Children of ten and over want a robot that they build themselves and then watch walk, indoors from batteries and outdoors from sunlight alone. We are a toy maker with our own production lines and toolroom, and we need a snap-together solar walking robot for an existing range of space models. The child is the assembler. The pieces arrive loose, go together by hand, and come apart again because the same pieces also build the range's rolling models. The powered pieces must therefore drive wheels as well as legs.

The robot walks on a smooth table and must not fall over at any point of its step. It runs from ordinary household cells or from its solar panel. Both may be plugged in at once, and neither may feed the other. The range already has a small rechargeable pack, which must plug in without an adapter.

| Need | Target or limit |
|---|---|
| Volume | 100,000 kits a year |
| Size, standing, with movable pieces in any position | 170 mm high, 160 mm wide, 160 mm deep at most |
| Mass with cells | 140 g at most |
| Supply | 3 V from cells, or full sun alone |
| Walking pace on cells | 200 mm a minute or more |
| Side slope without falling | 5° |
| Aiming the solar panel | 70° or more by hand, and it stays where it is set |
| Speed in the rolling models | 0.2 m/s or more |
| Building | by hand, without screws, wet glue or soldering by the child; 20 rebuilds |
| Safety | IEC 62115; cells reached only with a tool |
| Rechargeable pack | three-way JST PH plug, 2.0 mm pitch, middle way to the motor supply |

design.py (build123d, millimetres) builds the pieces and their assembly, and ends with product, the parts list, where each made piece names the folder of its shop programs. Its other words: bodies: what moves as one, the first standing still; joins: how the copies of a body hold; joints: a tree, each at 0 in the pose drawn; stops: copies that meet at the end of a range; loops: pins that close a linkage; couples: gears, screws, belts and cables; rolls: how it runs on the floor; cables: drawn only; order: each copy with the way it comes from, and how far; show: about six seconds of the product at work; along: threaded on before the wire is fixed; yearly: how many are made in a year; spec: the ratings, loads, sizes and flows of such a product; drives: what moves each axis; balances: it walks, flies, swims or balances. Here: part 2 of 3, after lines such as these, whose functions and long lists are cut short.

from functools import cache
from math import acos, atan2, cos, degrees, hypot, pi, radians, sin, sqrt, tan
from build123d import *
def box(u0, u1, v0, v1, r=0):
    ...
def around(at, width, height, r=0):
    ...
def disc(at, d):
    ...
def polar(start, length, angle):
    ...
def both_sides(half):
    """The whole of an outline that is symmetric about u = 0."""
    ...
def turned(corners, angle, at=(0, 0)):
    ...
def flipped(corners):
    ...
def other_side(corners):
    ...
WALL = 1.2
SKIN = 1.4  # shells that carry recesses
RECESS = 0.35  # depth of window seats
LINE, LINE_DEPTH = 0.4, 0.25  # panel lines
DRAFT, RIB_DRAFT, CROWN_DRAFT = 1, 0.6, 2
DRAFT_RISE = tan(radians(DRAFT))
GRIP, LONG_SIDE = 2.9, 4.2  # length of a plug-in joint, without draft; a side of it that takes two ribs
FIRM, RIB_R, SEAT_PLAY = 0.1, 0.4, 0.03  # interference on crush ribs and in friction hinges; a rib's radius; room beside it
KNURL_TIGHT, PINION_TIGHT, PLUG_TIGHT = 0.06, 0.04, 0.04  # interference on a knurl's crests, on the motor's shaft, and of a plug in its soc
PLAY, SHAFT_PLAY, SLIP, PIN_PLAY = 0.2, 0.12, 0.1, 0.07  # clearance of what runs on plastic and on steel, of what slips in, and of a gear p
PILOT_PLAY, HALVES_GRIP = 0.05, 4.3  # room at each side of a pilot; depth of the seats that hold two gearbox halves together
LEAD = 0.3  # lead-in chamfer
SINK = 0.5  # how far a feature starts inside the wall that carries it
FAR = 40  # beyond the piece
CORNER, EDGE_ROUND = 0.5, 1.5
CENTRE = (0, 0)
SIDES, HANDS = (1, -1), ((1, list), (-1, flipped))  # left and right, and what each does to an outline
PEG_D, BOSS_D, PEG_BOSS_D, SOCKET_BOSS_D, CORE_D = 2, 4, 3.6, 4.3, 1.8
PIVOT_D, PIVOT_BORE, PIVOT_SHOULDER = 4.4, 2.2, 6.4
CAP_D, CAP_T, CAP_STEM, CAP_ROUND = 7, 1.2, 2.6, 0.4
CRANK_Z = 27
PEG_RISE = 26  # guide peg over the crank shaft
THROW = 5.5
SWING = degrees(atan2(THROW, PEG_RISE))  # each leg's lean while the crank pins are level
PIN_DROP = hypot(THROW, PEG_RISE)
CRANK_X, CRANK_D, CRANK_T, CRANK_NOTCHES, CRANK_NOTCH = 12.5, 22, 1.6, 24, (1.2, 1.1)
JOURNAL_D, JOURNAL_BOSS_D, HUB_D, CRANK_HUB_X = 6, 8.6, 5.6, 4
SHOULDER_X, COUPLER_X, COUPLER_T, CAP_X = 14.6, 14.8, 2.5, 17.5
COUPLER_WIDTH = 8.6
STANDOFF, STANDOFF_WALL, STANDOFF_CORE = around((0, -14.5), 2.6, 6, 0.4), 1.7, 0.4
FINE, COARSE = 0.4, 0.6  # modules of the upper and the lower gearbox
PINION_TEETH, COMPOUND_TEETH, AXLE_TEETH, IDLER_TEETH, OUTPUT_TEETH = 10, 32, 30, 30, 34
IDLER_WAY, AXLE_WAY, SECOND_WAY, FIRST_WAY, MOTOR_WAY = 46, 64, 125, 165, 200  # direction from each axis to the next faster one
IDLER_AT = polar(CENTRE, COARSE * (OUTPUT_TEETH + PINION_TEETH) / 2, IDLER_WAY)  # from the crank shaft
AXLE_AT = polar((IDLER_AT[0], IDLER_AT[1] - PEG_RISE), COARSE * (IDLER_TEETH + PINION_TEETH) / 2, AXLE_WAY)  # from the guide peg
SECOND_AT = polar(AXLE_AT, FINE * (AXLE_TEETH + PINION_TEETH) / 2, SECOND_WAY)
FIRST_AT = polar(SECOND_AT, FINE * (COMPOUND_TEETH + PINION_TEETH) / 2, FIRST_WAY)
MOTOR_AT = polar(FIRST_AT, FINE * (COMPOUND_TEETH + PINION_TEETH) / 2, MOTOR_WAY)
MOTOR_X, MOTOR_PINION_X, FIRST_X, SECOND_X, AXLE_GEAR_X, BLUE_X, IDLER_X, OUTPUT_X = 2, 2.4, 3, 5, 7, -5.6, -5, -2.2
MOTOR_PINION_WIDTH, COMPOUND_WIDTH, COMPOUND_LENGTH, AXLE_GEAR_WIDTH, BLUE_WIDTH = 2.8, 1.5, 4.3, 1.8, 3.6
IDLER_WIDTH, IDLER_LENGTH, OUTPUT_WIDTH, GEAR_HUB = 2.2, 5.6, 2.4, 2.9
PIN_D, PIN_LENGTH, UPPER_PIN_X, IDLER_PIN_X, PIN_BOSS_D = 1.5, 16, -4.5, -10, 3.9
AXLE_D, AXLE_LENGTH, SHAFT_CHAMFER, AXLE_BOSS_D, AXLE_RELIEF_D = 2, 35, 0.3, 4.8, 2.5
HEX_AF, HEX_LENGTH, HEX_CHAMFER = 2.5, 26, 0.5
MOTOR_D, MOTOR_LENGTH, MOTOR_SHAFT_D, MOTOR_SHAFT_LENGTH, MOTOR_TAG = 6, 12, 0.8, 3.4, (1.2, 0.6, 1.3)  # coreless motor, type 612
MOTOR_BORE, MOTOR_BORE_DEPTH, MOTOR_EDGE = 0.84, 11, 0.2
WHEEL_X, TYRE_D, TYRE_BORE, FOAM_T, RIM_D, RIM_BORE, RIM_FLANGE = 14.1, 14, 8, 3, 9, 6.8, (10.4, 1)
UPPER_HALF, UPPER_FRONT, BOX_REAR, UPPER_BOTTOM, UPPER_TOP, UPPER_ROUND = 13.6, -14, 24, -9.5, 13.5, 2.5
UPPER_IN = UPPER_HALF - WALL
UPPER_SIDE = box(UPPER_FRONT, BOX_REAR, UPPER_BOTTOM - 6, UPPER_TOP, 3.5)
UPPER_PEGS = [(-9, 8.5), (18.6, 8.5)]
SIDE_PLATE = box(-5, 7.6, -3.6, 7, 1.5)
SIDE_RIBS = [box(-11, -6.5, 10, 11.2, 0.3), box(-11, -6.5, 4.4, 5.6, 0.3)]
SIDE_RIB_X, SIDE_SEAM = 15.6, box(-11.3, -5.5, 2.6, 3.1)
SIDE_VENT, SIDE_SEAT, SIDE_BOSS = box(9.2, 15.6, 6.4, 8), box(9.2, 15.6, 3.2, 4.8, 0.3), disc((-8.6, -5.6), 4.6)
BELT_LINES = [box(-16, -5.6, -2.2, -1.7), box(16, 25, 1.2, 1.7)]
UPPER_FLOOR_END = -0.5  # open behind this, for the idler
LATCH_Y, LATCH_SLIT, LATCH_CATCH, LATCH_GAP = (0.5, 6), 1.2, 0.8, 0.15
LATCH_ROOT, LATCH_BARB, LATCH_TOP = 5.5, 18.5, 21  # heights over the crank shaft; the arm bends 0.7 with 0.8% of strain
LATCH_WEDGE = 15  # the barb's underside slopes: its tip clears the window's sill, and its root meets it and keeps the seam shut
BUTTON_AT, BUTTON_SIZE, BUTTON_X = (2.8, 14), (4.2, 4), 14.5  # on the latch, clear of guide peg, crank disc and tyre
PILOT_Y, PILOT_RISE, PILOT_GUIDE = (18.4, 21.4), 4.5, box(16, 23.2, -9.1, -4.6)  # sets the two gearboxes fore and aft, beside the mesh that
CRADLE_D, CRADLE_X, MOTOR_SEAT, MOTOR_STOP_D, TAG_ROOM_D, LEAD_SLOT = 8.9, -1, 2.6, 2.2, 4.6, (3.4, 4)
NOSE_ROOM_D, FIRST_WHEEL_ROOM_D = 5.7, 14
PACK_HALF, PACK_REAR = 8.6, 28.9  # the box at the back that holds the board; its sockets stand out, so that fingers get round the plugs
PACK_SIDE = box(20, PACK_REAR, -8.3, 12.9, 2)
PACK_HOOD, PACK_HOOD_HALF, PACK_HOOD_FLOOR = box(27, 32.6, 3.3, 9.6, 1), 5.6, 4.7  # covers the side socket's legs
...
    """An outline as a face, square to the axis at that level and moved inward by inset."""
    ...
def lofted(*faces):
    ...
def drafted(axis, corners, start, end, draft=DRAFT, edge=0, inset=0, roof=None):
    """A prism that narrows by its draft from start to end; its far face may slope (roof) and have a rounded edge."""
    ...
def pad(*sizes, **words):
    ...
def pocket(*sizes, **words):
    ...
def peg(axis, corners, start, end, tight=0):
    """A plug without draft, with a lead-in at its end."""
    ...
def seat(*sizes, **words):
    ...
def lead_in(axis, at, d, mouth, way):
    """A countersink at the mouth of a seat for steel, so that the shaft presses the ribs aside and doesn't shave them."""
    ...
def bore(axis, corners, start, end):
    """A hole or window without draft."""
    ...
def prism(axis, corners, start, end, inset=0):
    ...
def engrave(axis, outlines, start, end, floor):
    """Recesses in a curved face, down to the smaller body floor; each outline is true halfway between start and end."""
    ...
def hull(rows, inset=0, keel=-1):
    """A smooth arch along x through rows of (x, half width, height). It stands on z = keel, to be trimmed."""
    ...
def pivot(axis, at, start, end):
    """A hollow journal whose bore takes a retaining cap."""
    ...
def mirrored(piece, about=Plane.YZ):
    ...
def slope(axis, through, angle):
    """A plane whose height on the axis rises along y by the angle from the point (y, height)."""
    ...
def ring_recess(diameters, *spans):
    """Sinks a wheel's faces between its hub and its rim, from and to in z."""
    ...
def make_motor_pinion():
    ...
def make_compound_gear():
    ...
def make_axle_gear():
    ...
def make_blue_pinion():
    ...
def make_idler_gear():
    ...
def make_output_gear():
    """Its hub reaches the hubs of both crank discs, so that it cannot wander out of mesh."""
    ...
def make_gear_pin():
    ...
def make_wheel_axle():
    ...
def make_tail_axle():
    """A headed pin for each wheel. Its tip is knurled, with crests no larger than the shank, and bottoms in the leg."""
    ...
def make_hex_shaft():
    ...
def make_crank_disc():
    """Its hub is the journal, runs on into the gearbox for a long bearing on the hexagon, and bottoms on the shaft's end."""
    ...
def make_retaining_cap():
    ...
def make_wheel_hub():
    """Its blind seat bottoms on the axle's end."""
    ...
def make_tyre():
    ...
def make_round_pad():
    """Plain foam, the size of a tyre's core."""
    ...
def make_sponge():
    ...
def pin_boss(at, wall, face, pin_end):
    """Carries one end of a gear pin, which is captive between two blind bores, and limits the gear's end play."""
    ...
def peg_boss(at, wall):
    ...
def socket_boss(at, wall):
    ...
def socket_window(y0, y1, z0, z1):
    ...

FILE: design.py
@cache
def upper_half():
    above = box(-FAR, FAR, UPPER_BOTTOM, FAR)
    board_y, board_z = BOARD_AT
    board_top = board_y + BOARD_SIZE[2]
    with BuildPart() as half:
        add(drafted("x", UPPER_SIDE, 0, UPPER_HALF, edge=UPPER_ROUND) & drafted("x", above, 0, CAP_X, RIB_DRAFT))
        engrave("x", BELT_LINES, SHOULDER_X, 0, drafted("x", UPPER_SIDE, 0, UPPER_HALF - LINE_DEPTH, edge=UPPER_ROUND - LINE_DEPTH, inset=LINE_DEPTH))
        pad("x", PACK_SIDE, 0, PACK_HALF, edge=EDGE_ROUND)
        pad("x", PACK_HOOD, 0, PACK_HOOD_HALF, edge=CORNER)
        pad("x", SIDE_BOSS, UPPER_HALF - SINK, UPPER_HALF + RECESS)
        pad("x", SIDE_PLATE, UPPER_HALF - SINK, SHOULDER_X, edge=CAP_ROUND)
        for rib in SIDE_RIBS:
            pad("x", rib, UPPER_HALF - SINK, SIDE_RIB_X)
        pad("x", SWIVEL_LEDGE, 0, SWIVEL_HALF)
        floor = drafted("x", box(-FAR, UPPER_FLOOR_END, -FAR, UPPER_BOTTOM + SKIN), CAP_X, 0, RIB_DRAFT)
        add(drafted("x", UPPER_SIDE, 0, UPPER_IN, edge=UPPER_ROUND - WALL, inset=WALL) - floor, mode=Mode.SUBTRACT)
        pocket("x", PACK_SIDE, 0, PACK_HALF - WALL, inset=WALL)
        pocket("x", SIDE_SEAM, SHOULDER_X, UPPER_HALF - LINE_DEPTH)
        pocket("x", SIDE_VENT, UPPER_HALF, UPPER_IN)
        pocket("x", SIDE_SEAT, UPPER_HALF, UPPER_HALF - LINE_DEPTH)
        # groove that pinches the waist plate's bar at its outer end
        groove = around((SWIVEL_AT[0], SWIVEL_AT[1] - SWIVEL_D / 2), SWIVEL_D, 2 * SWIVEL_D, SWIVEL_D / 2)
        pocket("x", groove, 0, SWIVEL_PINCH_X, inset=-SLIP)
        pocket("x", groove, SWIVEL_PINCH_X, SWIVEL_HALF, 0, inset=FIRM / 2)
        # window that the lower gearbox's latch catches in, and the guide of its pilot
        bore("x", box(LATCH_Y[0] - LATCH_GAP, LATCH_Y[1] + LATCH_GAP, LATCH_BARB - PEG_RISE, LATCH_TOP - PEG_RISE + PLAY), UPPER_IN, SHOULDER_X)
        pilot = prism("x", box(*PILOT_Y, -FAR, FAR), 0, UPPER_IN, -PILOT_PLAY)
        add(prism("x", PILOT_GUIDE, LOWER_IN, UPPER_IN + SLIP) - pilot)
        pivot("x", CENTRE, SHOULDER_X, CAP_X)
        bore("x", disc(AXLE_AT, AXLE_D + SHAFT_PLAY), UPPER_IN, UPPER_HALF)
        # rails of the board, and the ways to its two sockets
        for rail in ((board_y - SLIP - WALL, board_y - SLIP), (board_top + SLIP, PACK_REAR - SINK)):
            pad("x", box(*rail, *RAIL_Z), PACK_HALF - WALL, PACK_HALF - WALL - RAIL_HEIGHT)
        socket_window(board_top - PLAY, board_top + SIDE_SOCKET_HEIGHT + LEAD, PACK_HOOD_FLOOR, UPPER_TOP)
        socket_z = board_z + UPRIGHT_Y - ROW_OFFSET
        socket_window(PACK_REAR - 2 * WALL, PACK_REAR + SINK, socket_z - SOCKET_SIZE[1] / 2 - PLAY, socket_z + SOCKET_SIZE[1] / 2 + PLAY)
    return half.part


def dome_peg(side):
    """Each half carries one of the two square pegs for the dome: (x from and to, y from and to)."""
    return (*sorted((0, side * DOME_PEG[0])), side * DOME_PEG_Y - DOME_PEG[1] / 2, side * DOME_PEG_Y + DOME_PEG[1] / 2)


def make_upper_housing_left():
    with BuildPart() as housing:
        add(upper_half())
        for at in UPPER_PEGS:
            peg_boss(at, UPPER_IN)
        for at, gear in ((FIRST_AT, FIRST_X), (SECOND_AT, SECOND_X)):
            pin_boss(at, UPPER_IN, gear + COMPOUND_LENGTH + PLAY, UPPER_PIN_X + PIN_LENGTH)
        pad("x", disc(AXLE_AT, AXLE_BOSS_D), UPPER_IN, AXLE_GEAR_X + GEAR_HUB + PLAY)
        bore("x", disc(AXLE_AT, AXLE_D + SHAFT_PLAY), 0, UPPER_IN)
        # a collar pilots the motor's nose next to the pinion; it is open toward the first wheel
        mouth, nose = CRADLE_X + PLAY, MOTOR_X + SLIP
        pad("x", disc(MOTOR_AT, CRADLE_D), UPPER_IN, mouth, RIB_DRAFT)
        pocket("x", disc(MOTOR_AT, MOTOR_D + 2 * SEAT_PLAY), nose, mouth, -RIB_DRAFT)
        lead_in("x", MOTOR_AT, MOTOR_D, mouth, 1)
        pocket("x", disc(MOTOR_AT, NOSE_ROOM_D), nose, UPPER_IN, RIB_DRAFT)
        pocket("x", disc(FIRST_AT, FIRST_WHEEL_ROOM_D), mouth, SECOND_X + PLAY, RIB_DRAFT)
        pad("x", disc(MOTOR_AT, MOTOR_STOP_D), UPPER_IN, MOTOR_X + MOTOR_SHAFT_LENGTH + LEAD)  # keeps motor and pinion in place
        x0, x1, y0, y1 = dome_peg(1)
        pad("x", box(y0, y1, UPPER_TOP - SINK, UPPER_TOP + GRIP, LEAD), x0, x1, 0)
    return housing.part


def make_upper_housing_right():
    motor_back = MOTOR_X - MOTOR_LENGTH
    with BuildPart() as housing:
        mirror(upper_half(), Plane.YZ)
        for at in UPPER_PEGS:
            socket_boss(at, UPPER_IN)
        for at, gear in ((FIRST_AT, FIRST_X), (SECOND_AT, SECOND_X)):
            pin_boss(at, -UPPER_IN, gear - PLAY, UPPER_PIN_X)
        pocket("x", disc(FIRST_AT, FINE * (COMPOUND_TEETH + PINION_TEETH) - 2 * PLAY), SECOND_X, FIRST_X - PLAY)  # room for the first wheel
        pad("x", disc(AXLE_AT, AXLE_BOSS_D), -UPPER_IN, BLUE_X - PLAY, RIB_DRAFT)
        bore("x", disc(AXLE_AT, AXLE_D + SHAFT_PLAY), 0, -UPPER_IN)
        pocket("x", disc(AXLE_AT, AXLE_RELIEF_D), BLUE_X, GRIP - UPPER_HALF, RIB_DRAFT)
        # motor cradle: a seat at its foot, and a slot for the leads between two of its four ribs
        pad("x", disc(MOTOR_AT, CRADLE_D), -UPPER_IN, CRADLE_X, RIB_DRAFT)
        pocket("x", disc(MOTOR_AT, MOTOR_D + SINK), CRADLE_X, motor_back + MOTOR_SEAT, RIB_DRAFT)
        seat("x", disc(MOTOR_AT, MOTOR_D), motor_back + MOTOR_SEAT, motor_back, every=3)
        pocket("x", disc(MOTOR_AT, TAG_ROOM_D), motor_back, -UPPER_IN)
        pocket("x", around((MOTOR_AT[0], MOTOR_AT[1] + MOTOR_D / 2), *LEAD_SLOT), CRADLE_X, -UPPER_IN, RIB_DRAFT)
        x0, x1, y0, y1 = dome_peg(-1)
        pad("x", box(y0, y1, UPPER_TOP - SINK, UPPER_TOP + GRIP, LEAD), x1, x0, 0)
    return housing.part


@cache
def lower_half():
    with BuildPart() as half:
        pad("x", disc(CENTRE, DRUM_D), 0, LOWER_HALF, edge=DRUM_ROUND)
        pad("x", LOWER_SIDE, 0, LOWER_HALF, edge=EDGE_ROUND)
        pad("x", NECK_SIDE, 0, NECK_HALF)
        pad("x", TAIL_BLOCK, 0, TAIL_BLOCK_HALF)
        add(drafted("x", box(-FAR, FAR, SEAM_Z, LOWER_TOP), 0, CAP_X, RIB_DRAFT), mode=Mode.INTERSECT)
        for clasp in (CLASP, flipped(CLASP)):
            pad("x", clasp, 0, CLASP_HALF, RIB_DRAFT)
        pocket("x", disc(CENTRE, DRUM_D), 0, LOWER_IN, edge=DRUM_ROUND - WALL, inset=WALL)
        pocket("x", LOWER_SIDE, 0, LOWER_IN, inset=WALL)
        pocket("x", NECK_SIDE, 0, NECK_HALF - WALL, inset=WALL)
        pocket("x", SEAM_GAP, UPPER_HALF, SEAM_GAP_X)
        pad("x", CHEEK, LOWER_HALF - SLIP, LOWER_IN, 0)
        pad("x", disc(CENTRE, JOURNAL_BOSS_D), LOWER_IN, CRANK_X - GRIP)
        bore("x", disc(CENTRE, JOURNAL_D + PLAY), CRANK_X - GRIP, LOWER_HALF)
        # the side wall rises into the upper gearbox as a latch with its button, and as a pilot
        barb_x, wedge = LOWER_HALF + LATCH_CATCH, tan(radians(LATCH_WEDGE))
        under = [(x, LATCH_BARB + (x - UPPER_IN) * wedge) for x in (LOWER_HALF, barb_x)]
        latch = [(LOWER_IN, LOWER_TOP - SINK), (LOWER_HALF, LOWER_TOP - SINK), *under,
                 (barb_x, LATCH_BARB + SINK), (LOWER_HALF - PLAY, LATCH_TOP), (LOWER_IN, LATCH_TOP)]
        pad("y", latch, *LATCH_Y, 0)
        for y in (LATCH_Y[0] - LATCH_SLIT, LATCH_Y[1]):
            bore("x", box(y, y + LATCH_SLIT, LATCH_ROOT, LATCH_TOP, SINK), LOWER_IN, CRANK_X)
        pad("x", around(BUTTON_AT, *BUTTON_SIZE, 1), LOWER_HALF - SINK, BUTTON_X, edge=CORNER)
        pocket("x", disc(BUTTON_AT, CORE_D), LOWER_IN, BUTTON_X - WALL)
        pad("x", box(*PILOT_Y, LOWER_TOP - 2, LOWER_TOP + PILOT_RISE, 1), LOWER_IN, LOWER_HALF - SLIP, 0)
        # way out for the landing gear's leg, and the seat of its head
        pocket("x", box(TAIL_HEAD_Y[0] + PLAY, FAR, 0, TAIL_HEAD_Z[1] + SLIP), 0, TAIL_LEG_T / 2 + SLIP)
        pocket("x", TAIL_HEAD, 0, TAIL_HEAD_HALF - GRIP, inset=-PLAY)
        seat("x", TAIL_HEAD, TAIL_HEAD_HALF - GRIP, TAIL_HEAD_HALF)
    return half.part


def make_lower_housing_left():
    with BuildPart() as housing:
        add(lower_half())
        for at in LOWER_PEGS:
            peg_boss(at, LOWER_IN)
        pin_boss(IDLER_AT, LOWER_IN, IDLER_X + IDLER_LENGTH + PLAY, IDLER_PIN_X + PIN_LENGTH)
    return housing.part


def make_lower_housing_right():
    with BuildPart() as housing:
        mirror(lower_half(), Plane.YZ)
        for at in LOWER_PEGS:
            socket_boss(at, LOWER_IN)
        pin_boss(IDLER_AT, -LOWER_IN, IDLER_X - PLAY, IDLER_PIN_X)
    return housing.part


def trough(inset):
    half, r = LOWER_HALF + SLIP - inset, DRUM_D / 2 - SLIP - inset
    drum = Solid.revolve(sketch("z", both_sides([(half, 0), (half, r, DRUM_ROUND - inset)]), 0), -180, Axis.X)
    return drum & drafted("z", around(CENTRE, 2 * LOWER_HALF, 2 * DRUM_D), COVER_RIM, -DRUM_D, RIB_DRAFT, inset=inset)


def make_drum_cover():
    lip_y, lip_z = COVER_LIP
    x0, x1, leg_y, leg_z = COVER_LEG
    root = DRUM_D / 2 - WALL + SLIP
    with BuildPart() as cover:
        add(trough(0))
        for side in SIDES:
            pad("z", box(-x1, x1, side * (root + SLIP), side * lip_y), COVER_RIM, lip_z, 0)
            for hand in SIDES:
                pad("z", box(hand * x0, hand * x1, side * root, side * leg_y), COVER_RIM, leg_z, 0)
        add(trough(WALL), mode=Mode.SUBTRACT)
        pocket("x", CHEEK, -CAP_X, CAP_X, 0, inset=-SLIP)
        engrave("z", [around(CENTRE, LINE, 2 * root)], -DRUM_D / 2, COVER_RIM, trough(LINE_DEPTH))
    return cover.part


def make_landing_gear_leg():
    with BuildPart() as leg:
        pad("x", TAIL_LEG, 0, TAIL_LEG_T / 2, edge=CAP_ROUND)
        pad("x", TAIL_HEAD, 0, TAIL_HEAD_HALF - GRIP, inset=-SLIP)
        peg("x", TAIL_HEAD, TAIL_HEAD_HALF - GRIP, TAIL_HEAD_HALF)
        pad("x", disc(TAIL_AT, TAIL_HUB_D), 0, TAIL_HUB_HALF)
        bore("x", disc(TAIL_AT, AXLE_D - KNURL_TIGHT), TAIL_AXLE_X[0], TAIL_HUB_HALF)
        lead_in("x", TAIL_AT, AXLE_D, TAIL_HUB_HALF, -1)
        mirror(about=Plane.YZ)
    return leg.part


def make_landing_wheel():
    """About its outer face. It runs loose between the leg and its axle's head."""
    with BuildPart() as wheel:
        Cylinder(TAIL_WHEEL_D / 2, TAIL_WHEEL_T, align=(Align.CENTER, Align.CENTER, Align.MAX))
        chamfer(wheel.edges().filter_by(GeomType.CIRCLE), CORNER)
        ring_recess(TAIL_WHEEL_RECESS, (WALL - TAIL_WHEEL_T, 0))
        bore("z", disc(CENTRE, AXLE_D + SHAFT_PLAY), -TAIL_WHEEL_T, 0)
    return wheel.part


# ---- Legs
def make_coupler():
    """The slotted link: its eye rides on the crank pin and its slot on the guide peg. It serves both sides."""
    reach = (THROW + PEG_RISE - PIN_DROP, PEG_RISE - THROW - PIN_DROP)
    half, slot = COUPLER_WIDTH / 2, (PIVOT_D + PLAY) / 2
    with BuildPart() as coupler:
        pad("x", box(-half, half, -PIN_DROP - half, reach[0] + half + PLAY, half), 0, COUPLER_T)
        bore("x", disc((0, -PIN_DROP), 2 * slot), 0, COUPLER_T)
        bore("x", box(-slot, slot, reach[1] - slot - PLAY, reach[0] + slot + PLAY, slot), 0, COUPLER_T)
        peg("x", STANDOFF, COUPLER_T, COUPLER_T + GRIP)
    return coupler.part


@cache
def make_leg_link_left():
    foot = COUPLER_X + COUPLER_T - LEG_X
    with BuildPart() as link:
        pad("x", LINK_SIDE, LINK_RIM, LINK_FACE, edge=EDGE_ROUND)
        pocket("x", LINK_SIDE, LINK_RIM, LINK_FACE - WALL, inset=WALL)
        pad("x", STANDOFF, LINK_FACE - WALL, foot, RIB_DRAFT, inset=-STANDOFF_WALL)
        pocket("x", STANDOFF, LINK_FACE, foot + GRIP, RIB_DRAFT, inset=-STANDOFF_CORE)
        seat("x", STANDOFF, foot, foot + GRIP)
        for z in LINK_PEGS:
            peg("y", disc((0, z), LINK_PEG_D), LEG_BACK + WALL / 2, LEG_FLOOR + SLIP)
    return link.part


def make_leg_link_right():
    return mirrored(make_leg_link_left())


@cache
def leg_ring(inset):
    """The leg is a piece of a ring, whose sides flare toward the back for draft. Only its outside has the step behind the nose."""
    flank = [*(LEG_NOSE[:2] if inset > RECESS else LEG_NOSE), (LEG_HALF + RING_DEPTH * tan(radians(LEG_FLARE)), RING_DEPTH)]
    section = both_sides([(x, under - LEG_ARC_R, *r) for x, under, *r in flank])
    return Pos(0, *LEG_ARC_AT) * Rot(RING_START, 0, 0) * Solid.revolve(sketch("y", section, 0, inset), RING_SWEEP, Axis.X)


@cache
def make_leg_shell_left():
    under_knee = prism("x", LEG_UNDER_KNEE, -CAP_X, CAP_X, SKIN)
    flanks = prism("x", disc(LEG_ARC_AT, 2 * (LEG_ARC_R - LEG_SEAT_END)), -CAP_X, CAP_X)
    nose_floor = leg_ring(RECESS) + flanks
    flank_floor = leg_ring(LINE_DEPTH) + (prism("x", disc(LEG_ARC_AT, 2 * (LEG_ARC_R + SINK)), -CAP_X, CAP_X) - flanks)
    with BuildPart() as shell:
        add(leg_ring(0) & prism("x", LEG_SIDE, -CAP_X, CAP_X))
        for corners in (LEG_LUG, flipped(LEG_LUG)):
            pad("y", corners, LEG_FLOOR - SINK, LEG_LUG_Y)
        add((leg_ring(SKIN) & under_knee) - drafted("y", LEG_CHANNEL, LEG_FRONT, LEG_BACK, RIB_DRAFT), mode=Mode.SUBTRACT)
        pocket("y", LEG_OPENING, LEG_FRONT, LEG_FLOOR, RIB_DRAFT)
        for corners in (LEG_WINDOW, LEG_NOTCH):
            pocket("y", corners, LEG_LUG_Y, 0, RIB_DRAFT)
        for outlines in (LEG_SEATS, LEG_LINES):
            engrave("y", [*outlines, *map(flipped, outlines)], LEG_FRONT, 0, nose_floor)
        for z in FLANK_LINE_Z:
            crest, line = LEG_ARC_AT[0] - sqrt(LEG_ARC_R**2 - (z - LEG_ARC_AT[1]) ** 2), box(*FLANK_LINE_X, z, z + LINE)
            engrave("y", [line, flipped(line)], crest, crest + FLANK_LINE_RUN, flank_floor)
        for z in LINK_PEGS:
            seat("y", disc((0, z), LINK_PEG_D), LEG_FLOOR, LEG_BACK)
        for tongue in STRUT_TONGUES:
            seat("y", box(-STRUT_T / 2, STRUT_T / 2, *(z + FOOT_AT[1] for z in tongue)), LEG_FLOOR, LEG_BACK)
    return shell.part


def make_leg_shell_right():
    return mirrored(make_leg_shell_left())


def blade_place():
    """Where the middle of the elbow's eye lies in the left forearm."""
    return Pos((forearm_place(1).inverse() * elbow_place(1) * Pos(0, *STRUT_EYE_AT)).position)


def strut_eye():
    """The slanting seat of a forearm's blade, with three crush ribs on each flank. Each half of the mould forms one flank."""
    flank = BLADE[2][1] + RIB_R - FIRM / 2
    ribs = [prism("z", disc((x, side * flank), 2 * RIB_R), -GRIP, GRIP) for x in BLADE_RIB_X for side in SIDES]
    room = prism("z", BLADE, -GRIP, GRIP, -SEAT_PLAY) - ribs
    return mirrored(elbow_place(1).inverse() * forearm_place(1) * blade_place() * room)


@cache
def make_foot_left():
    strut, eye = STRUT_T / 2, strut_eye()
    with BuildPart() as foot:
        loft([sketch("x", HOOD, x, inset) for x, inset in HOOD_SKIN], ruled=True)
        pad("x", STRUT, -strut, strut, 0)
        loft([sketch("x", HOOD, x, inset) for x, inset in HOOD_ROOM], ruled=True, mode=Mode.SUBTRACT)
        for tongue in STRUT_TONGUES:
            pad("x", box(STRUT_BACK - SINK, LEG_BACK - FOOT_AT[0], *tongue, LEAD), -strut, strut, 0)
        add(eye, mode=Mode.SUBTRACT)
        pad("x", HOOD_PEG, HOOD_OUT - WALL, HOOD_IN, RIB_DRAFT, inset=-LEAD)
        peg("x", HOOD_PEG, HOOD_IN, HOOD_IN - GRIP)
    return foot.part


def make_foot_right():
    return mirrored(make_foot_left())


# ---- Dome and waist plate
def dome_form(inset):
    r = DOME_D / 2 - inset
    with BuildPart(mode=Mode.PRIVATE) as form:
        with BuildSketch(Plane.XZ):
            with BuildLine():
                crown = CenterArc((0, DOME_SKIRT), r, DRAFT, 90 - DRAFT)
                Polyline(crown @ 1, (0, 0), ((crown @ 0).X + (crown @ 0).Y * DRAFT_RISE, 0), crown @ 0)
            make_face()
        revolve(axis=Axis.Z)
    return form.part


def make_dome():
    with BuildPart() as dome:
        add(dome_form(0))
        pad("z", disc(CENTRE, DOME_RIM[0]), 0, DOME_RIM[1])
        add(dome_form(-DOME_BAND_RISE) & drafted("z", around(CENTRE, 2 * DOME_D, DOME_BAND), 0, NECK_TOP + SINK, RIB_DRAFT))
        cheeks = drafted("z", around(CENTRE, 2 * EAR_X, 2 * DOME_D), 0, NECK_TOP, CROWN_DRAFT)
        add(prism("x", EAR, -CAP_X, CAP_X) & cheeks)
        pad("z", disc(CENTRE, NECK_D), DOME_HEIGHT - 2 * WALL, NECK_TOP)
        add(dome_form(WALL), mode=Mode.SUBTRACT)
        peg("z", NECK_PLUG, NECK_TOP, NECK_TOP + NECK_GRIP)
        pocket("z", NECK_PLUG, NECK_TOP + NECK_GRIP, NECK_TOP - SINK, inset=WALL)
        for side in SIDES:
            square = box(*dome_peg(side))
            add(drafted("z", square, DOME_HEIGHT, 0, RIB_DRAFT, inset=-WALL - SLIP) & dome_form(WALL / 2))
            seat("z", square, 0, GRIP)
            pocket("z", square, GRIP, DOME_SOCKET_DEPTH, inset=SLIP)
    return dome.part

def make_waist_plate():
    rod_x, rod_y = ROD_AT
    with BuildPart() as plate:
        add(drafted("y", WAIST, WAIST_BACK, WAIST_FRONT) & prism("x", WAIST_SIDE, -CAP_X, CAP_X))
        pad("y", WAIST_WEB, WAIST_BACK, WAIST_WEB_Y)
        pad("y", WAIST_RIM, WAIST_FRONT + SINK, WAIST_FRONT - WAIST_RELIEF, 0)
        for side, hand in HANDS:
            pad("y", hand(WAIST_FIN), WAIST_FRONT + SINK, WAIST_FRONT - WALL)
            bore("y", hand(WAIST_STEP), WAIST_FRONT - WALL, WAIST_FRONT + WAIST_RELIEF)
            with Locations((side * rod_x, rod_y, 0)):
                Cylinder(ROD_D / 2, ROD_TOP, align=(Align.CENTER, Align.CENTER, Align.MIN))
                Sphere(BALL_D / 2, rotation=(90, 0, 0))
            pad("y", hand(SWIVEL_ARM), rod_y, SWIVEL_D / 4)
        add(prism("x", disc(CENTRE, SWIVEL_D), -rod_x, rod_x))
        pocket("y", WAIST_CORE, WAIST_BACK, WAIST_FRONT + WALL + WAIST_RELIEF)
    return plate.part


# ---- Chest: the battery module
ROOF = slope("z", (0, CHEST_HEIGHT), DRAFT)


@cache
def chest_form(inset):
    """A saucer's rim, whose flat roof falls toward the front for draft."""
    section = sketch("x", both_sides(CHEST_SECTION), 0, inset).split(Plane.XZ, Keep.BOTTOM)
    return (Pos(0, CHEST_Y) * Solid.revolve(section, 360, Axis.Z)).split(ROOF.offset(-inset), Keep.BOTTOM)


def mouth_windows():
    """The slot across the chest, divided by a zigzag of bars."""
    foot, top = MOUTH_Z
    end, r = MOUTH_END
    bars = [((k - (GRILLE_BARS - 1) / 2) * GRILLE_PITCH, GRILLE_LEAN * (-1) ** k) for k in range(GRILLE_BARS)]
    starts = [[(-end, top, r), (-end, foot, r)]] + [[(x + GRILLE_BAR / 2 + lean, top), (x + GRILLE_BAR / 2 - lean, foot)] for x, lean in bars]
    return [start + flipped(finish[::-1]) for start, finish in zip(starts, starts[::-1])]


def cover_hook():
    """A springy bar with a notch, which snaps over the edge of a window in the tower's face."""
    with BuildPart() as hook:
        pad("y", box(*HOOK_X, *HOOK_Z), *HOOK_Y, RIB_DRAFT)
        for corners in (HOOK_NOTCH, HOOK_RAMP):
            bore("z", corners, 0, FAR)
    return hook.part


def make_chest_shell():
    holder_front = HOLDER_AT[1] - HOLDER_SIZE[1] / 2
    front, tail = CHEST_Y - CHEST_R - SINK, CHEST_REAR - CHEST_RIM
    peg_x, peg_z = SHELL_PEG_AT
    hook = cover_hook()
    hooks, hook_root = [hook, mirrored(hook)], box(HOOK_X[0] - PLAY, FAR, HOOK_Z[0] - PLAY, HOOK_Z[1] + PLAY)
    with BuildPart() as shell:
        add(chest_form(0).split(Plane.XZ.offset(-CHEST_RIM)))
        add(chest_form(SKIN) & drafted("y", around(CENTRE, 2 * (FACET_X - SKIN + PLAY), 2 * FAR), 0, front, RIB_DRAFT), mode=Mode.SUBTRACT)
        add(Solid.extrude(shell.faces().sort_by(Axis.Y)[-1], (0, tail, tail * DRAFT_RISE)) & prism("z", ROOF_TAIL, HOLDER_TOP, FAR))
        # ribs that hold the cell holder down and back, and bosses for the pegs and the hooks
        ribs = [(ROOF_RIB, ROOF_RIB_Y, CHEST_RIM), (FLOOR_RIB, front, holder_front), (SHELL_BOSS, SHELL_BOSS_Y, CHEST_RIM), (hook_root, SHELL_BOSS_Y, HOOK_Y[0])]
        add(Part([drafted("y", hand(corners), start, end, RIB_DRAFT) for corners, start, end in ribs for _, hand in HANDS]) & chest_form(RECESS))
        add(hooks)
        pocket("y", NECK_NOTCH, CHEST_RIM, SHELF_Y - 2 * PLAY)
        for side, hand in HANDS:
            pocket("y", hand(box(FACET_X - PLAY, FAR, *FACET_Z)), FACET_Y, CHEST_RIM)
            pad("y", hand(PULL_TAB), CHEST_RIM, CHEST_RIM - PULL_TAB_T)
            peg("y", disc((side * peg_x, peg_z), PEG_D), CHEST_RIM, CHEST_RIM + GRIP)
            pad("z", hand(ROOF_LUG), CHEST_HEIGHT - SINK - RECESS, CHEST_HEIGHT + ROOF_LUG_HEIGHT, edge=CORNER)
            bore("z", hand(ROOF_LUG_NOTCH), CHEST_HEIGHT + SLIP, FAR)
        windows = (*mouth_windows(), PORT, PORTHOLE, INTAKE)
        add(Part([drafted("y", corners, front, holder_front - 1, RIB_DRAFT) for corners in windows]), mode=Mode.SUBTRACT)
        engrave("y", CHEST_SEATS, front, SHELF_Y, chest_form(RECESS))
        engrave("y", [*CHEST_LINES, *CHEST_SLOTS, *BROW_SLOTS, *map(flipped, BROW_SLOTS)], front, CHEST_LINES_Y, chest_form(RECESS))
        deck = prism("z", disc((0, CHEST_Y), 2 * DECK_R), DECK_Z, FAR)
        add(Part([prism("z", box(*span, front, CHEST_RIM), DECK_Z, FAR) for span in DECK_LINE_X]) - deck, mode=Mode.SUBTRACT)
        roof_seats = (ROOF_HATCH, *ROOF_STRIPS, *map(flipped, ROOF_STRIPS))
        add(Part([prism("z", corners, HOLDER_TOP, FAR).split(ROOF.offset(-RECESS)) for corners in roof_seats]), mode=Mode.SUBTRACT)
        seat("z", FACE_SOCKET, CHEST_HEIGHT - GRIP, FAR)
    return shell.part


def base_holes():
    """Where the shoulder's and the wing's pegs enter the side of the chest base: (y, z, diameter)."""
    shoulder = [(SHOULDER_AT[1] + y, SHOULDER_AT[2] - CHEST_Z + z, SHOULDER_PEG_D) for y, z in SHOULDER_PEGS]
    return shoulder + [(*polar((WING_AT[1], WING_AT[2] - CHEST_Z), run, WING_SLOPE), WING_PEG_D) for run in WING_PEGS]


def retainers(x, span):
    """Two posts in line with a window, which pinch the pair of leads that leaves it."""
    return [box(x + side * RETAINER_GAP / 2, x + side * (RETAINER_GAP / 2 + WALL), *span, LEAD) for side in SIDES]


def make_chest_base():
    front, back = BASE_PLATE
    socket_at, socket_d, socket_bore = SPARE_SOCKET
    tongue = box(HINGE_X - ARM_T / 2, HINGE_X + ARM_T / 2, *(HINGE_AT[1] - CHEST_Z + z for z in POST_TONGUE))
    with BuildPart() as base:
        pad("y", TOWER, back, CHEST_RIM + SLIP / 2, RIB_DRAFT)
        pad("y", CLIP, back, CHEST_RIM - SINK, RIB_DRAFT)
        for corners in (CLIP_BORE, CLIP_SLOT):
            pocket("y", corners, CHEST_RIM - SINK, front, RIB_DRAFT)
        pocket("y", TOWER_CORE, back, CHEST_RIM + TOWER_FACE_T, RIB_DRAFT)
        add(prism("x", SIDE_WALL, 0, FAR) & drafted("y", box(TOWER_WALL, TOWER_OUT - SLIP, 0, FAR), back, FAR, RIB_DRAFT))
        seat("y", disc(SHELL_PEG_AT, PEG_D), CHEST_RIM, CHEST_RIM + GRIP)
        bore("y", box(HOOK_NECK_X - PILOT_PLAY, HOOK_X[1] + HOOK_TRAVEL, *HOOK_Z), CHEST_RIM, CHEST_RIM + GRIP)
        for y, z, d in base_holes():
            seat("x", disc((y, z), d), TOWER_WALL - SINK, TOWER_OUT)
        mirror(about=Plane.YZ)
        pad("y", BASE_OUTLINE, back, front, 0)
        pad("y", SHELF, back, SHELF_Y, RIB_DRAFT)
        pad("y", PAD_BED, front, front - PAD_SEAT_DEPTH)
        for x in PAD_X:
            bore("y", disc((x, PAD_Z), PAD_SEAT_D), front - PAD_SEAT_DEPTH, front)
        seat("z", NECK_PLUG, -SINK, HOLDER_AT[2])
        pocket("y", SHELF_CORE, back, SHELF_CORE_Y)
        pad("y", disc(socket_at, socket_d), back, SPARE_SOCKET_Y)
        pad("y", SPARE_SOCKET_STEM, back, front, 0)
        pocket("y", disc(socket_at, socket_bore), SPARE_SOCKET_Y, front)
        pad("y", tongue, front, back - GRIP, inset=-TONGUE_WALL)
        seat("y", tongue, back - GRIP, back)
        bore("y", around(LEAD_WAY_AT, *PLUG_WAY, CORNER), front, back)
        for corners in retainers(LEAD_WAY_AT[0], LEAD_CLIP_Z):
            pad("y", corners, back, back + LEAD_CLIP_HEIGHT, RIB_DRAFT)
    return base.part


# ---- Head
def skull(inset):
    return Rot(0, 0, 90) * hull(SKULL, inset)


def make_helmet():
    with BuildPart() as helmet:
        add(skull(0) & drafted("z", SKULL_PLAN, -1, SKULL_TOP, CROWN_DRAFT))
        add(skull(-CREST_RISE) & drafted("z", CREST, BROW, SKULL_TOP, CROWN_DRAFT))
        add(skull(-CHEEK_RISE) & prism("x", CHEEK_PLATE, -FAR, FAR))
        room = skull(SKIN - SLIP) & drafted("z", SKULL_PLAN, -1, SKULL_TOP, CROWN_DRAFT, inset=WALL)
        add(room - drafted("z", KEY_BOSS, SKULL_TOP, BROW, RIB_DRAFT), mode=Mode.SUBTRACT)
        split(bisect_by=slope("z", CENTRE, DRAFT))
        bore("y", VISOR, -FAR, FACE_BACK)
        seat("z", KEY_SOCKET, BROW, KEY_TOP)
        bore("y", BROW_SEAT, -FAR, BROW_SEAT_Y)
        engrave("z", [TEMPLE_SLOT, flipped(TEMPLE_SLOT)], SKULL_TOP, 0, skull(LINE_DEPTH))
    return helmet.part


def make_face_plate():
    with BuildPart() as face:
        for corners in (FACE, box(-TONGUE_HALF, TONGUE_HALF, TONGUE_END, 1, LEAD), box(-KEY_HALF, KEY_HALF, 1, KEY_TOP, LEAD)):
            pad("y", corners, FACE_BACK, FACE_FRONT, 0)
        for _, hand in HANDS:
            pad("y", hand(disc(EYE_AT, EYE_D)), FACE_FRONT, FACE_FRONT - EYE_RISE, edge=EYE_ROUND)
    return face.part


# ---- Arms
def elbow_place(side):
    return Pos(side * ELBOW_AT[0], *ELBOW_AT[1:]) * Rot(ELBOW_TURN, 0, 0) * Rot(0, 180, 0)


def forearm_place(side):
    hanging = Plane((0, 0, 0), (0, 0, 1), (side, 0, 0)).location
    return Pos(side * FOREARM_AT[0], *FOREARM_AT[1:]) * Rot(FOREARM_SLOPE - 90, side * FOREARM_TOE, -side * FOREARM_ROLL) * hanging


def cuff(inset):
    """The boot's cuff: round across the sole, closed at the sole and stepped down to the ankle."""
    sections = [sketch("z", [(x, along, *r) for along, x, *r in corners], depth, inset) for corners, depth in zip((CUFF_SOLE, CUFF_FOOT), CUFF_ENDS)]
    solid = lofted(*sections) & drafted("x", CUFF_SIDE, 0, FAR / 2, CROWN_DRAFT, inset=inset)
    return Pos(0, *SOLE_AT) * Rot(SOLE_TURN, 0, 0) * solid


def at_heel(corners):
    return [(SOLE_LENGTH - along, *rest) for along, *rest in corners]


def ankle_boss(roof):
    """A shallow cap of a sphere on the ankle's roof."""
    (y, x), angle = ANKLE_ROOF
    r = ((ANKLE_BOSS_D / 2) ** 2 + ANKLE_BOSS_RISE**2) / (2 * ANKLE_BOSS_RISE)
    crown = Vector(x + (ANKLE_BOSS_AT[0] - y) * tan(radians(angle)), *ANKLE_BOSS_AT)
    sphere = Solid.make_sphere(r, Plane(crown - roof.z_dir * (r - ANKLE_BOSS_RISE), z_dir=roof.z_dir), 45)
    return sphere.split(roof.offset(-ANKLE_BOSS_FOOT), Keep.TOP)


@cache
def make_shoulder_left():
    roof = slope("x", *ANKLE_ROOF)
    ring_rim, ring_root = ANKLE_RING_X
    socket = turned(other_side(HOOD_PEG), ELBOW_TURN, (ELBOW_AT[1] - SHOULDER_AT[1], ELBOW_AT[2] - SHOULDER_AT[2]))
    tower = TOWER_OUT - SHOULDER_AT[0]
    with BuildPart() as shoulder:
        add(cuff(0))
        engrave("x", [turned(CUFF_SEAM, SOLE_TURN, SOLE_AT)], ANKLE_X, -SINK, cuff(LINE_DEPTH) + prism("x", ANKLE, -FAR, FAR))
        pad("x", SHANK, 0, SHANK_X, edge=SHANK_ROUND)
        bore("x", SHANK_SEAM, 0, SHANK_X)
        pad("x", ANKLE, 0, ANKLE_X, CROWN_DRAFT, edge=ANKLE_ROUND, roof=roof)
        add(ankle_boss(roof))
        for end in (list, at_heel):
            for tab in TOE_TABS:
                pad("x", turned(end(tab), SOLE_TURN, SOLE_AT), 0, TOE_X)
            pad("x", turned(end(TOE_POST), SOLE_TURN, SOLE_AT), 0, TOE_POST_X)
        pocket("x", SHANK, 0, SHANK_X - WALL, inset=WALL)
        pocket("x", ANKLE, 0, ANKLE_X, CROWN_DRAFT, edge=ANKLE_ROUND - WALL, inset=WALL, roof=roof.offset(-WALL))
        add(cuff(WALL), mode=Mode.SUBTRACT)
        for slot in ANKLE_SLOTS:
            pocket("x", slot, ANKLE_X, ANKLE_SLOT_FLOOR, RIB_DRAFT)
        add(drafted("x", disc(ANKLE_RING_AT, ANKLE_RING_D), ring_root, ring_rim, RIB_DRAFT).split(roof.offset(-SINK), Keep.BOTTOM))
        pocket("x", disc(ANKLE_RING_AT, ANKLE_RING_BORE), ring_rim, ring_root, RIB_DRAFT, roof=roof.offset(-WALL))
        # cored pegs into the chest base, and the elbow's socket
        for at in SHOULDER_PEGS:
            pad("x", disc(at, BOSS_D), SHANK_X - WALL + PLAY, tower)
            peg("x", disc(at, SHOULDER_PEG_D), tower, TOWER_WALL - SHOULDER_AT[0])
            pocket("x", disc(at, CORE_D), SHANK_X + PLAY, tower + WALL)
        pad("x", socket, SHANK_X - SINK, SHANK_X - GRIP, inset=-WALL)
        seat("x", socket, SHANK_X - GRIP, SHANK_X)
    return shoulder.part


def make_shoulder_right():
    return mirrored(make_shoulder_left())


@cache
def make_forearm_left():
    strut_face = Plane(forearm_place(1).inverse() * elbow_place(1) * Plane.YZ.offset(-STRUT_T / 2).location)
    with BuildPart() as blade:
        pad("z", BLADE, -BLADE_END, BLADE_ROOT, -RIB_DRAFT)
        peg("z", BLADE, -BLADE_END, BLADE_END)
        for stay in BLADE_STAYS:
            add(drafted("z", stay, BLADE_END, BLADE_ROOT, -RIB_DRAFT).split(Plane(blade_place().inverse() * strut_face.location), Keep.BOTTOM))
    socket = drafted("z", WING_SOCKET, WING_SOCKET_ROOT, WING_SOCKET_TOP)
    room = hull(FOREARM, FOREARM_WALL) & drafted("z", FOREARM_PLAN, -SINK, FOREARM_TOP, CROWN_DRAFT, inset=FOREARM_WALL)
    keel = drafted("z", SPINE_GROOVE, FOREARM_TOP, 0, inset=-FOREARM_WALL) - hull(FOREARM, FOREARM_WALL + SPINE_DEPTH)
    with BuildPart() as arm:
        add(hull(FOREARM) & drafted("z", FOREARM_PLAN, 0, FOREARM_TOP, CROWN_DRAFT))
        add(hull(COCKPIT, 0, COCKPIT_KEEL))
        for side in SIDES:
            loft([sketch("z", box(x0, x1, side * y0, side * y1), z) for z, x0, x1, y0, y1 in CANARD], ruled=True)
        add(socket)
        ribs = [drafted("z", corners, CROWN_Z, BULKHEAD_FOOT, RIB_DRAFT) for corners in (BULKHEAD, TAIL_RIB, other_side(TAIL_RIB))]
        add(room - keel - ribs, mode=Mode.SUBTRACT)
        add((blade_place() * blade.part) & hull(FOREARM, FOREARM_WALL / 2) + prism("z", FOREARM_PLAN, -FAR, 0))
        add(drafted("z", SPINE_GROOVE, FOREARM_TOP, 0) - hull(FOREARM, SPINE_DEPTH) - socket, mode=Mode.SUBTRACT)
        pocket("z", WING_SOCKET, WING_SOCKET_TOP, WING_SOCKET_FLOOR, inset=WALL)
        pocket("z", TAIL_NOTCH, FOREARM_TOP, TAIL_NOTCH_FLOOR)
        engrave("z", [*FOREARM_SEATS, *map(other_side, FOREARM_SEATS)], CROWN_Z, 0, hull(FOREARM, RECESS))
        engrave("z", [FOREARM_SEAM, other_side(FOREARM_SEAM), NOSE_SEAM], CROWN_Z, 0, hull(FOREARM, RECESS))
        engrave("z", [*FOREARM_LINES, *map(other_side, FOREARM_LINES)], CROWN_Z, -SINK, hull(FOREARM, LINE_DEPTH))
        engrave("z", [*COCKPIT_PANES, *map(other_side, COCKPIT_PANES)], CROWN_Z, COCKPIT_SILL, hull(COCKPIT, LINE_DEPTH, COCKPIT_KEEL))
        # the hand: a bar on two stays
        add(prism("y", disc((HAND_X, HAND_D / 2), HAND_D), -HAND_HALF, HAND_HALF))
        for corners in (HAND_STAY, other_side(HAND_STAY)):
            pad("z", corners, PLAY, HAND_D - PLAY, 0)
    return arm.part


def make_forearm_right():
    return mirrored(make_forearm_left(), Plane.XZ)


def make_wing():
    wall = TOWER_WALL - WING_AT[0]
    with BuildPart() as wing:
        add(drafted("z", other_side(WING_EDGE) + WING_EDGE[::-1], 0, wall) & prism("y", WING_SIDE, -FAR, FAR))
        for bay in WING_BAYS:
            pocket("z", bay, WING_ROOT, WING_WEB)
        for x in WING_NUBS:
            for side in SIDES:
                pad("z", disc((x, side * WING_HALF), WING_NUB_D), 0, WING_FRAME)
        for lug in WING_LUGS:
            pad("z", lug, WING_FRAME, WING_LUG_HEIGHT)
        for x in WING_PEGS:
            pad("z", disc((x, 0), WING_BOSS_D), WING_ROOT, wall)
            peg("z", disc((x, 0), WING_PEG_D), wall, wall + GRIP)
            pocket("z", disc((x, 0), PEG_D), 0, wall + GRIP - WALL)
        pocket("z", WING_CORE, 0, WING_ROOT - WALL)
    return wing.part


# ---- Solar module
def make_panel_post():
    tongue = box(BASE_PLATE[1] - GRIP - HINGE_AT[0], POST_STEM_Y[0] + SINK, *POST_TONGUE, LEAD)
    with BuildPart() as post:
        pad("x", POST, 0, POST_HALF)
        for corners in (tongue, POST_ARM, disc(CENTRE, KNUCKLE_D)):
            pad("x", corners, 0, ARM_T / 2, 0)
        peg("x", disc(CENTRE, HINGE_D), ARM_T / 2, HINGE_LENGTH / 2)
        mirror(about=Plane.YZ)
        pocket("y", POST_WINDOW, *POST_WINDOW_Y)
    return post.part


def hinge_cheeks():
    """The two bearings of the hinge, from and to in x."""
    return [sorted(HINGE_X + side * (width / 2 + SLIP) for width in (ARM_T, HINGE_LENGTH)) for side in SIDES]


def make_panel_tray():
    bottom, rim = TRAY_Z
    floor = bottom + WALL
    slot, arm = (HINGE_D - FIRM) / 2, ARM_T / 2 + SLIP
    grips = drafted("z", TRAY, rim, rim - TRAY_GRIP_DEPTH, inset=-TRAY_GRIP_RISE)
    with BuildPart() as tray:
        pad("z", TRAY, rim, bottom, CROWN_DRAFT, edge=TRAY_ROUND)
        for corners in (*TRAY_GRIPS, *map(flipped, TRAY_GRIPS)):
            add(grips & prism("z", corners, bottom, rim))
        pocket("z", TRAY, rim, floor, CROWN_DRAFT, inset=WALL)
        for at in BEZEL_PEGS:
            pad("z", disc(at, BOSS_D), floor, rim)
            seat("z", disc(at, PEG_D), rim, floor)
        # two forks pinch the post's pin, so that the tilt stays set
        for x0, x1 in hinge_cheeks():
            pad("z", box(x0, x1, *BEARING_Y), floor, HINGE_D / 2, 0)
            bore("x", box(-slot, slot, -slot, BEZEL_TOP, slot), x0, x1)
        pocket("z", box(HINGE_X - arm, HINGE_X + arm, *ARM_SLOT_Y), bottom, rim, RIB_DRAFT, inset=-SLIP / 2)
        bore("z", around(TRAY_WAY_AT, *PLUG_WAY[::-1], CORNER), bottom, floor)
        for corners in retainers(TRAY_WAY_AT[0], RETAINER_Y):
            pad("z", corners, bottom, bottom - RETAINER_HEIGHT)
    return tray.part


def make_panel_bezel():
    rim, crown, middle = TRAY_Z[1], BEZEL_TOP + ARCH_RISE, (0, PANEL_Y)
    arch = [(0, BEZEL_TOP - SLIP), (2 * PANEL_Y, BEZEL_TOP - SLIP), (PANEL_Y, crown, ARCH_R)]
    with BuildPart() as bezel:
        add(prism("x", arch, -FAR, FAR) - drafted("z", around(middle, 2 * ARCH_X, 2 * FAR), crown, rim, BEZEL_LEAN))
        pad("z", around(middle, 2 * FAR, 2 * FAR), rim, BEZEL_TOP, 0)
        add(drafted("z", TRAY, rim, crown, BEZEL_LEAN, inset=SLIP), mode=Mode.INTERSECT)
        pocket("z", around(middle, *PANEL_SIZE[:2]), crown, rim, inset=-PLAY)
        for _, hand in HANDS:
            pocket("z", hand(BEZEL_SLOT), BEZEL_TOP, BEZEL_TOP - BEZEL_SLOT_DEPTH)
        for line in BEZEL_LINES:
            bore("z", line, BEZEL_TOP - LINE_DEPTH, BEZEL_TOP)
        for at in BEZEL_PEGS:
            peg("z", disc(at, PEG_D), rim, rim - GRIP + LEAD)
        # keepers close the tray's forks over the pin
        for x0, x1 in hinge_cheeks():
            pad("z", box(x0 + SLIP, x1 - SLIP, -KEEPER_HALF, KEEPER_HALF), rim, (HINGE_D + SLIP) / 2)
    return bezel.part


# ---- Board and bought parts
def board_holes():
    sockets = [(k * PIN_PITCH, y, SOCKET_HOLE_D) for y in (UPRIGHT_Y, SIDE_Y) for k in (-1, 0, 1)]
    return sockets + [(*at, PAD_HOLE_D) for at in MOTOR_PADS]


def make_motor_board():
    with BuildPart() as board:
        with BuildSketch():
            Rectangle(*BOARD_SIZE[:2])
            for x, y, d in board_holes():
                with Locations((x, y)):
                    Circle(d / 2, mode=Mode.SUBTRACT)
        extrude(amount=BOARD_SIZE[2])
    return board.part


def plug_body():
    return around(CENTRE, SOCKET_SIZE[0] - 2 * SOCKET_WALL, SOCKET_SIZE[1] - 2 * SOCKET_WALL)


def socket_shroud():
    """A keyed shroud with three contacts, its mouth toward +z."""
    width, depth, height = SOCKET_SIZE
    with BuildPart(mode=Mode.PRIVATE) as shroud:
        Box(width, depth, height, align=(Align.CENTER, Align.CENTER, Align.MIN))
        bore("z", plug_body(), WALL, height)
        bore("z", around((0, -depth / 2), PIN_PITCH + PLAY, 2 * SOCKET_WALL + PLAY), 2 * WALL, height)
        for k in (-1, 0, 1):
            pad("z", disc((k * PIN_PITCH, ROW_OFFSET), CONTACT_D), WALL, height - WALL, 0)
    return shroud.part


def socket_legs():
    for k in (-1, 0, 1):
        pad("z", disc((k * PIN_PITCH, 0), CONTACT_D), SINK, -SOCKET_LEG, 0)


UPRIGHT_MOUTH = Pos(0, -ROW_OFFSET, 0)
SIDE_ENTRY = Pos(0, SIDE_MOUTH - SOCKET_SIZE[2], SIDE_SOCKET_HEIGHT - SOCKET_SIZE[1] / 2) * Rot(-90, 0, 0)


def make_upright_socket():
    with BuildPart() as socket:
        add(UPRIGHT_MOUTH * socket_shroud())
        socket_legs()
    return socket.part


def make_side_socket():
    with BuildPart() as socket:
        add(SIDE_ENTRY * socket_shroud())
        pad("z", box(-SOCKET_SIZE[0] / 2, SOCKET_SIZE[0] / 2, 0, SIDE_MOUTH), 0, SIDE_SOCKET_HEIGHT - SOCKET_SIZE[1], 0)
        pad("z", SIDE_SOCKET_HEEL, 0, SIDE_SOCKET_HEEL_HEIGHT, 0)
        socket_legs()
    return socket.part


def make_plug():
    width, depth, height = SOCKET_SIZE
    with BuildPart() as plug:
        peg("z", plug_body(), height, WALL, PLUG_TIGHT)
        pad("z", around(CENTRE, width - SLIP, depth - SLIP), height, height + PLUG_HEAD, 0)
        pad("z", around((0, SOCKET_WALL - depth / 2), PIN_PITCH - PLAY, 2 * SOCKET_WALL - PLAY), 2 * WALL + PLAY, height, 0)
        for k in (-1, 0, 1):
            bore("z", disc((k * PIN_PITCH, ROW_OFFSET), CONTACT_D), WALL, height - WALL + PLAY)
    return plug.part

def make_motor():
    offset, tag_d, tag_length = MOTOR_TAG
    with BuildPart() as case:
        Cylinder(MOTOR_D / 2, MOTOR_LENGTH, align=(Align.CENTER, Align.CENTER, Align.MAX))
        chamfer(case.edges().filter_by(GeomType.CIRCLE), MOTOR_EDGE)
        bore("z", disc(CENTRE, MOTOR_BORE), 0, -MOTOR_BORE_DEPTH)
        for side in SIDES:
            pad("z", disc((side * offset, 0), tag_d), -MOTOR_LENGTH, -MOTOR_LENGTH - tag_length, 0)
    return case.part


def make_motor_shaft():
    with BuildPart() as shaft:
        peg("z", disc(CENTRE, MOTOR_SHAFT_D), SLIP / 2 - MOTOR_BORE_DEPTH, MOTOR_SHAFT_LENGTH)
    return shaft.part


def make_cell_holder():
    length, width, height = HOLDER_SIZE
    with BuildPart() as holder:
        Box(length, width, height, align=(Align.CENTER, Align.CENTER, Align.MIN))
        fillet(holder.edges().filter_by(Axis.Z), HOLDER_ROUND)
        for side in SIDES:
            y, r = side * CELL_PITCH / 2, CELL_BAY / 2
            bore("x", box(y - r, y + r, HOLDER_WALL, height + 2 * r, r), HOLDER_WALL - length / 2, length / 2 - HOLDER_WALL)
            pad("x", disc((y, CELL_Z), CONTACT_STUD_D), side * length / 2, side * CELL_LENGTH / 2, 0)
            pad("x", disc((y, CELL_Z), CONTACT_SPRING_D), -side * length / 2, -side * CELL_LENGTH / 2, CONTACT_SPRING_TAPER)
    return holder.part


def make_cell():
    cap_d, cap_height = CELL_CAP
    with BuildPart() as cell:
        Cylinder(CELL_D / 2, CELL_LENGTH - cap_height, align=(Align.CENTER, Align.CENTER, Align.MIN))
        fillet(cell.edges().filter_by(GeomType.CIRCLE), CELL_ROUND)
        Cylinder(cap_d / 2, CELL_LENGTH, align=(Align.CENTER, Align.CENTER, Align.MIN))
    return cell.part


def make_solar_panel():
    with BuildPart() as panel:
        Box(*PANEL_SIZE, align=(Align.CENTER, Align.CENTER, Align.MAX))
        with GridLocations(PANEL_SIZE[0] / PANEL_STRIPS, 0, PANEL_STRIPS - 1, 1):  # gaps between its cells
            Box(LINE, PANEL_SIZE[1], LINE_DEPTH, align=(Align.CENTER, Align.CENTER, Align.MAX), mode=Mode.SUBTRACT)
    return panel.part


# ---- Where everything stands
PEG_Z = CRANK_Z + PEG_RISE
LOWER, UPPER, CHEST = Pos(0, 0, CRANK_Z), Pos(0, 0, PEG_Z), Pos(0, 0, CHEST_Z)
SOLAR = Pos(0, *HINGE_AT) * Rot(PANEL_TILT, 0, 0)
HOLDER = CHEST * Pos(*HOLDER_AT)
BOARD = UPPER * Plane((0, *BOARD_AT), (-1, 0, 0), (0, 1, 0)).location
UPRIGHT_SOCKET, SIDE_SOCKET = (BOARD * Pos(0, y, BOARD_SIZE[2]) for y in (UPRIGHT_Y, SIDE_Y))
HALF_TURN = {1: Location(), -1: Rot(0, 0, 180)}  # a piece that serves both sides is turned round for the right


def across(x, at=CENTRE, turn=0):
    """Lays a piece's z along +x, at x on the axis through at."""
    return Pos(x, *at) * Rot(turn, 0, 0) * Plane.YZ.location


def outward(side, x, at=CENTRE):
    return Pos(0, *at) * HALF_TURN[side] * across(x)


def leg_place(side):
    return UPPER * Rot(-side * SWING, 0, 0)


def leg_middle(side):
    return leg_place(side) * Pos(side * LEG_X, 0, 0)


def wing_place(side):
    return Pos(side * WING_AT[0], *WING_AT[1:]) * Rot(WING_SLOPE, 0, 0) * Plane((0, 0, 0), (0, 1, 0), (side, 0, 0)).location


def in_mesh(wheel_turn, wheel_teeth, way):
    """The turn at which a pinion, lying in that direction from its wheel, has a gap for the wheel's tooth."""
    return way + 180 - (180 - (way - wheel_turn) * wheel_teeth) / PINION_TEETH


IDLER_TURN = in_mesh(0, OUTPUT_TEETH, IDLER_WAY)
AXLE_TURN = in_mesh(IDLER_TURN, IDLER_TEETH, AXLE_WAY)
SECOND_TURN = in_mesh(AXLE_TURN, AXLE_TEETH, SECOND_WAY)
FIRST_TURN = in_mesh(SECOND_TURN, COMPOUND_TEETH, FIRST_WAY)
MOTOR_TURN = in_mesh(FIRST_TURN, COMPOUND_TEETH, MOTOR_WAY)

if __name__ == "__main__":
    gear_pin, compound_gear, wheel_hub, tyre = make_gear_pin(), make_compound_gear(), make_wheel_hub(), make_tyre()
    crank_disc, cap, landing_wheel, tail_axle = make_crank_disc(), make_retaining_cap(), make_landing_wheel(), make_tail_axle()
    coupler, foot_left, foot_right, wing = make_coupler(), make_foot_left(), make_foot_right(), make_wing()
    cell, round_pad, sponge, plug = make_cell(), make_round_pad(), make_sponge(), make_plug()
    assembly = Compound(children=[
        UPPER * make_upper_housing_left(),  # Upper housing left-1
        UPPER * make_upper_housing_right(),  # Upper housing right-1
        UPPER * across(MOTOR_X, MOTOR_AT) * make_motor(),  # Motor-1
        UPPER * across(MOTOR_X, MOTOR_AT) * make_motor_shaft(),  # Motor shaft-1
        UPPER * across(MOTOR_PINION_X, MOTOR_AT, MOTOR_TURN) * make_motor_pinion(),  # Motor pinion-1
        UPPER * across(UPPER_PIN_X, FIRST_AT) * gear_pin,  # Gear pin-1
        UPPER * across(UPPER_PIN_X, SECOND_AT) * gear_pin,  # Gear pin-2
        UPPER * across(FIRST_X, FIRST_AT, FIRST_TURN) * compound_gear,  # Compound gear-1
        UPPER * across(SECOND_X, SECOND_AT, SECOND_TURN) * compound_gear,  # Compound gear-2
        UPPER * across(-AXLE_LENGTH / 2, AXLE_AT) * make_wheel_axle(),  # Wheel axle-1
        UPPER * across(AXLE_GEAR_X, AXLE_AT, AXLE_TURN) * make_axle_gear(),  # Axle gear-1
        UPPER * across(BLUE_X, AXLE_AT, AXLE_TURN) * make_blue_pinion(),  # Blue pinion-1
        *[UPPER * outward(side, WHEEL_X, AXLE_AT) * wheel_hub for side in SIDES],  # Wheel hub
        *[UPPER * outward(side, WHEEL_X + RIM_FLANGE[1], AXLE_AT) * tyre for side in SIDES],  # Tyre
        BOARD * make_motor_board(),  # Motor board-1
        UPRIGHT_SOCKET * make_upright_socket(),  # Panel socket-1
        SIDE_SOCKET * make_side_socket(),  # Battery socket-1
        UPRIGHT_SOCKET * UPRIGHT_MOUTH * plug,  # Plug-1
        SIDE_SOCKET * SIDE_ENTRY * plug,  # Plug-2
        LOWER * make_lower_housing_left(),  # Lower housing left-1
        LOWER * make_lower_housing_right(),  # Lower housing right-1
        LOWER * make_drum_cover(),  # Drum cover-1
        LOWER * across(IDLER_PIN_X, IDLER_AT) * gear_pin,  # Gear pin-3
        LOWER * across(IDLER_X, IDLER_AT, IDLER_TURN) * make_idler_gear(),  # Idler gear-1
        LOWER * across(OUTPUT_X) * make_output_gear(),  # Output gear-1
        LOWER * across(-HEX_LENGTH / 2) * make_hex_shaft(),  # Hex shaft-1
        *[LOWER * outward(side, CRANK_X) * crank_disc for side in SIDES],  # Crank disc
        *[leg_place(side) * HALF_TURN[side] * Pos(COUPLER_X, 0, 0) * coupler for side in SIDES],  # Coupler
        *[LOWER * outward(side, CAP_X, (-side * THROW, 0)) * cap for side in SIDES],  # Retaining cap
        *[UPPER * outward(side, CAP_X) * cap for side in SIDES],  # Retaining cap
        LOWER * make_landing_gear_leg(),  # Landing gear leg-1
        *[LOWER * outward(side, TAIL_AXLE_X[0], TAIL_AT) * tail_axle for side in SIDES],  # Tail axle
        *[LOWER * outward(side, TAIL_HALF, TAIL_AT) * landing_wheel for side in SIDES],  # Landing wheel
        leg_middle(1) * make_leg_link_left(),  # Leg link left-1
        leg_middle(-1) * make_leg_link_right(),  # Leg link right-1
        leg_middle(1) * make_leg_shell_left(),  # Leg shell left-1
        leg_middle(-1) * make_leg_shell_right(),  # Leg shell right-1
        leg_middle(1) * Pos(0, *FOOT_AT) * foot_left,  # Foot left-1
        leg_middle(-1) * Pos(0, *FOOT_AT) * foot_right,  # Foot right-1
        UPPER * Pos(0, *SWIVEL_AT) * make_waist_plate(),  # Waist plate-1
        UPPER * Pos(0, 0, UPPER_TOP) * make_dome(),  # Dome-1
        CHEST * make_chest_base(),  # Chest base-1
        CHEST * make_chest_shell(),  # Chest shell-1
        HOLDER * make_cell_holder(),  # Cell holder-1
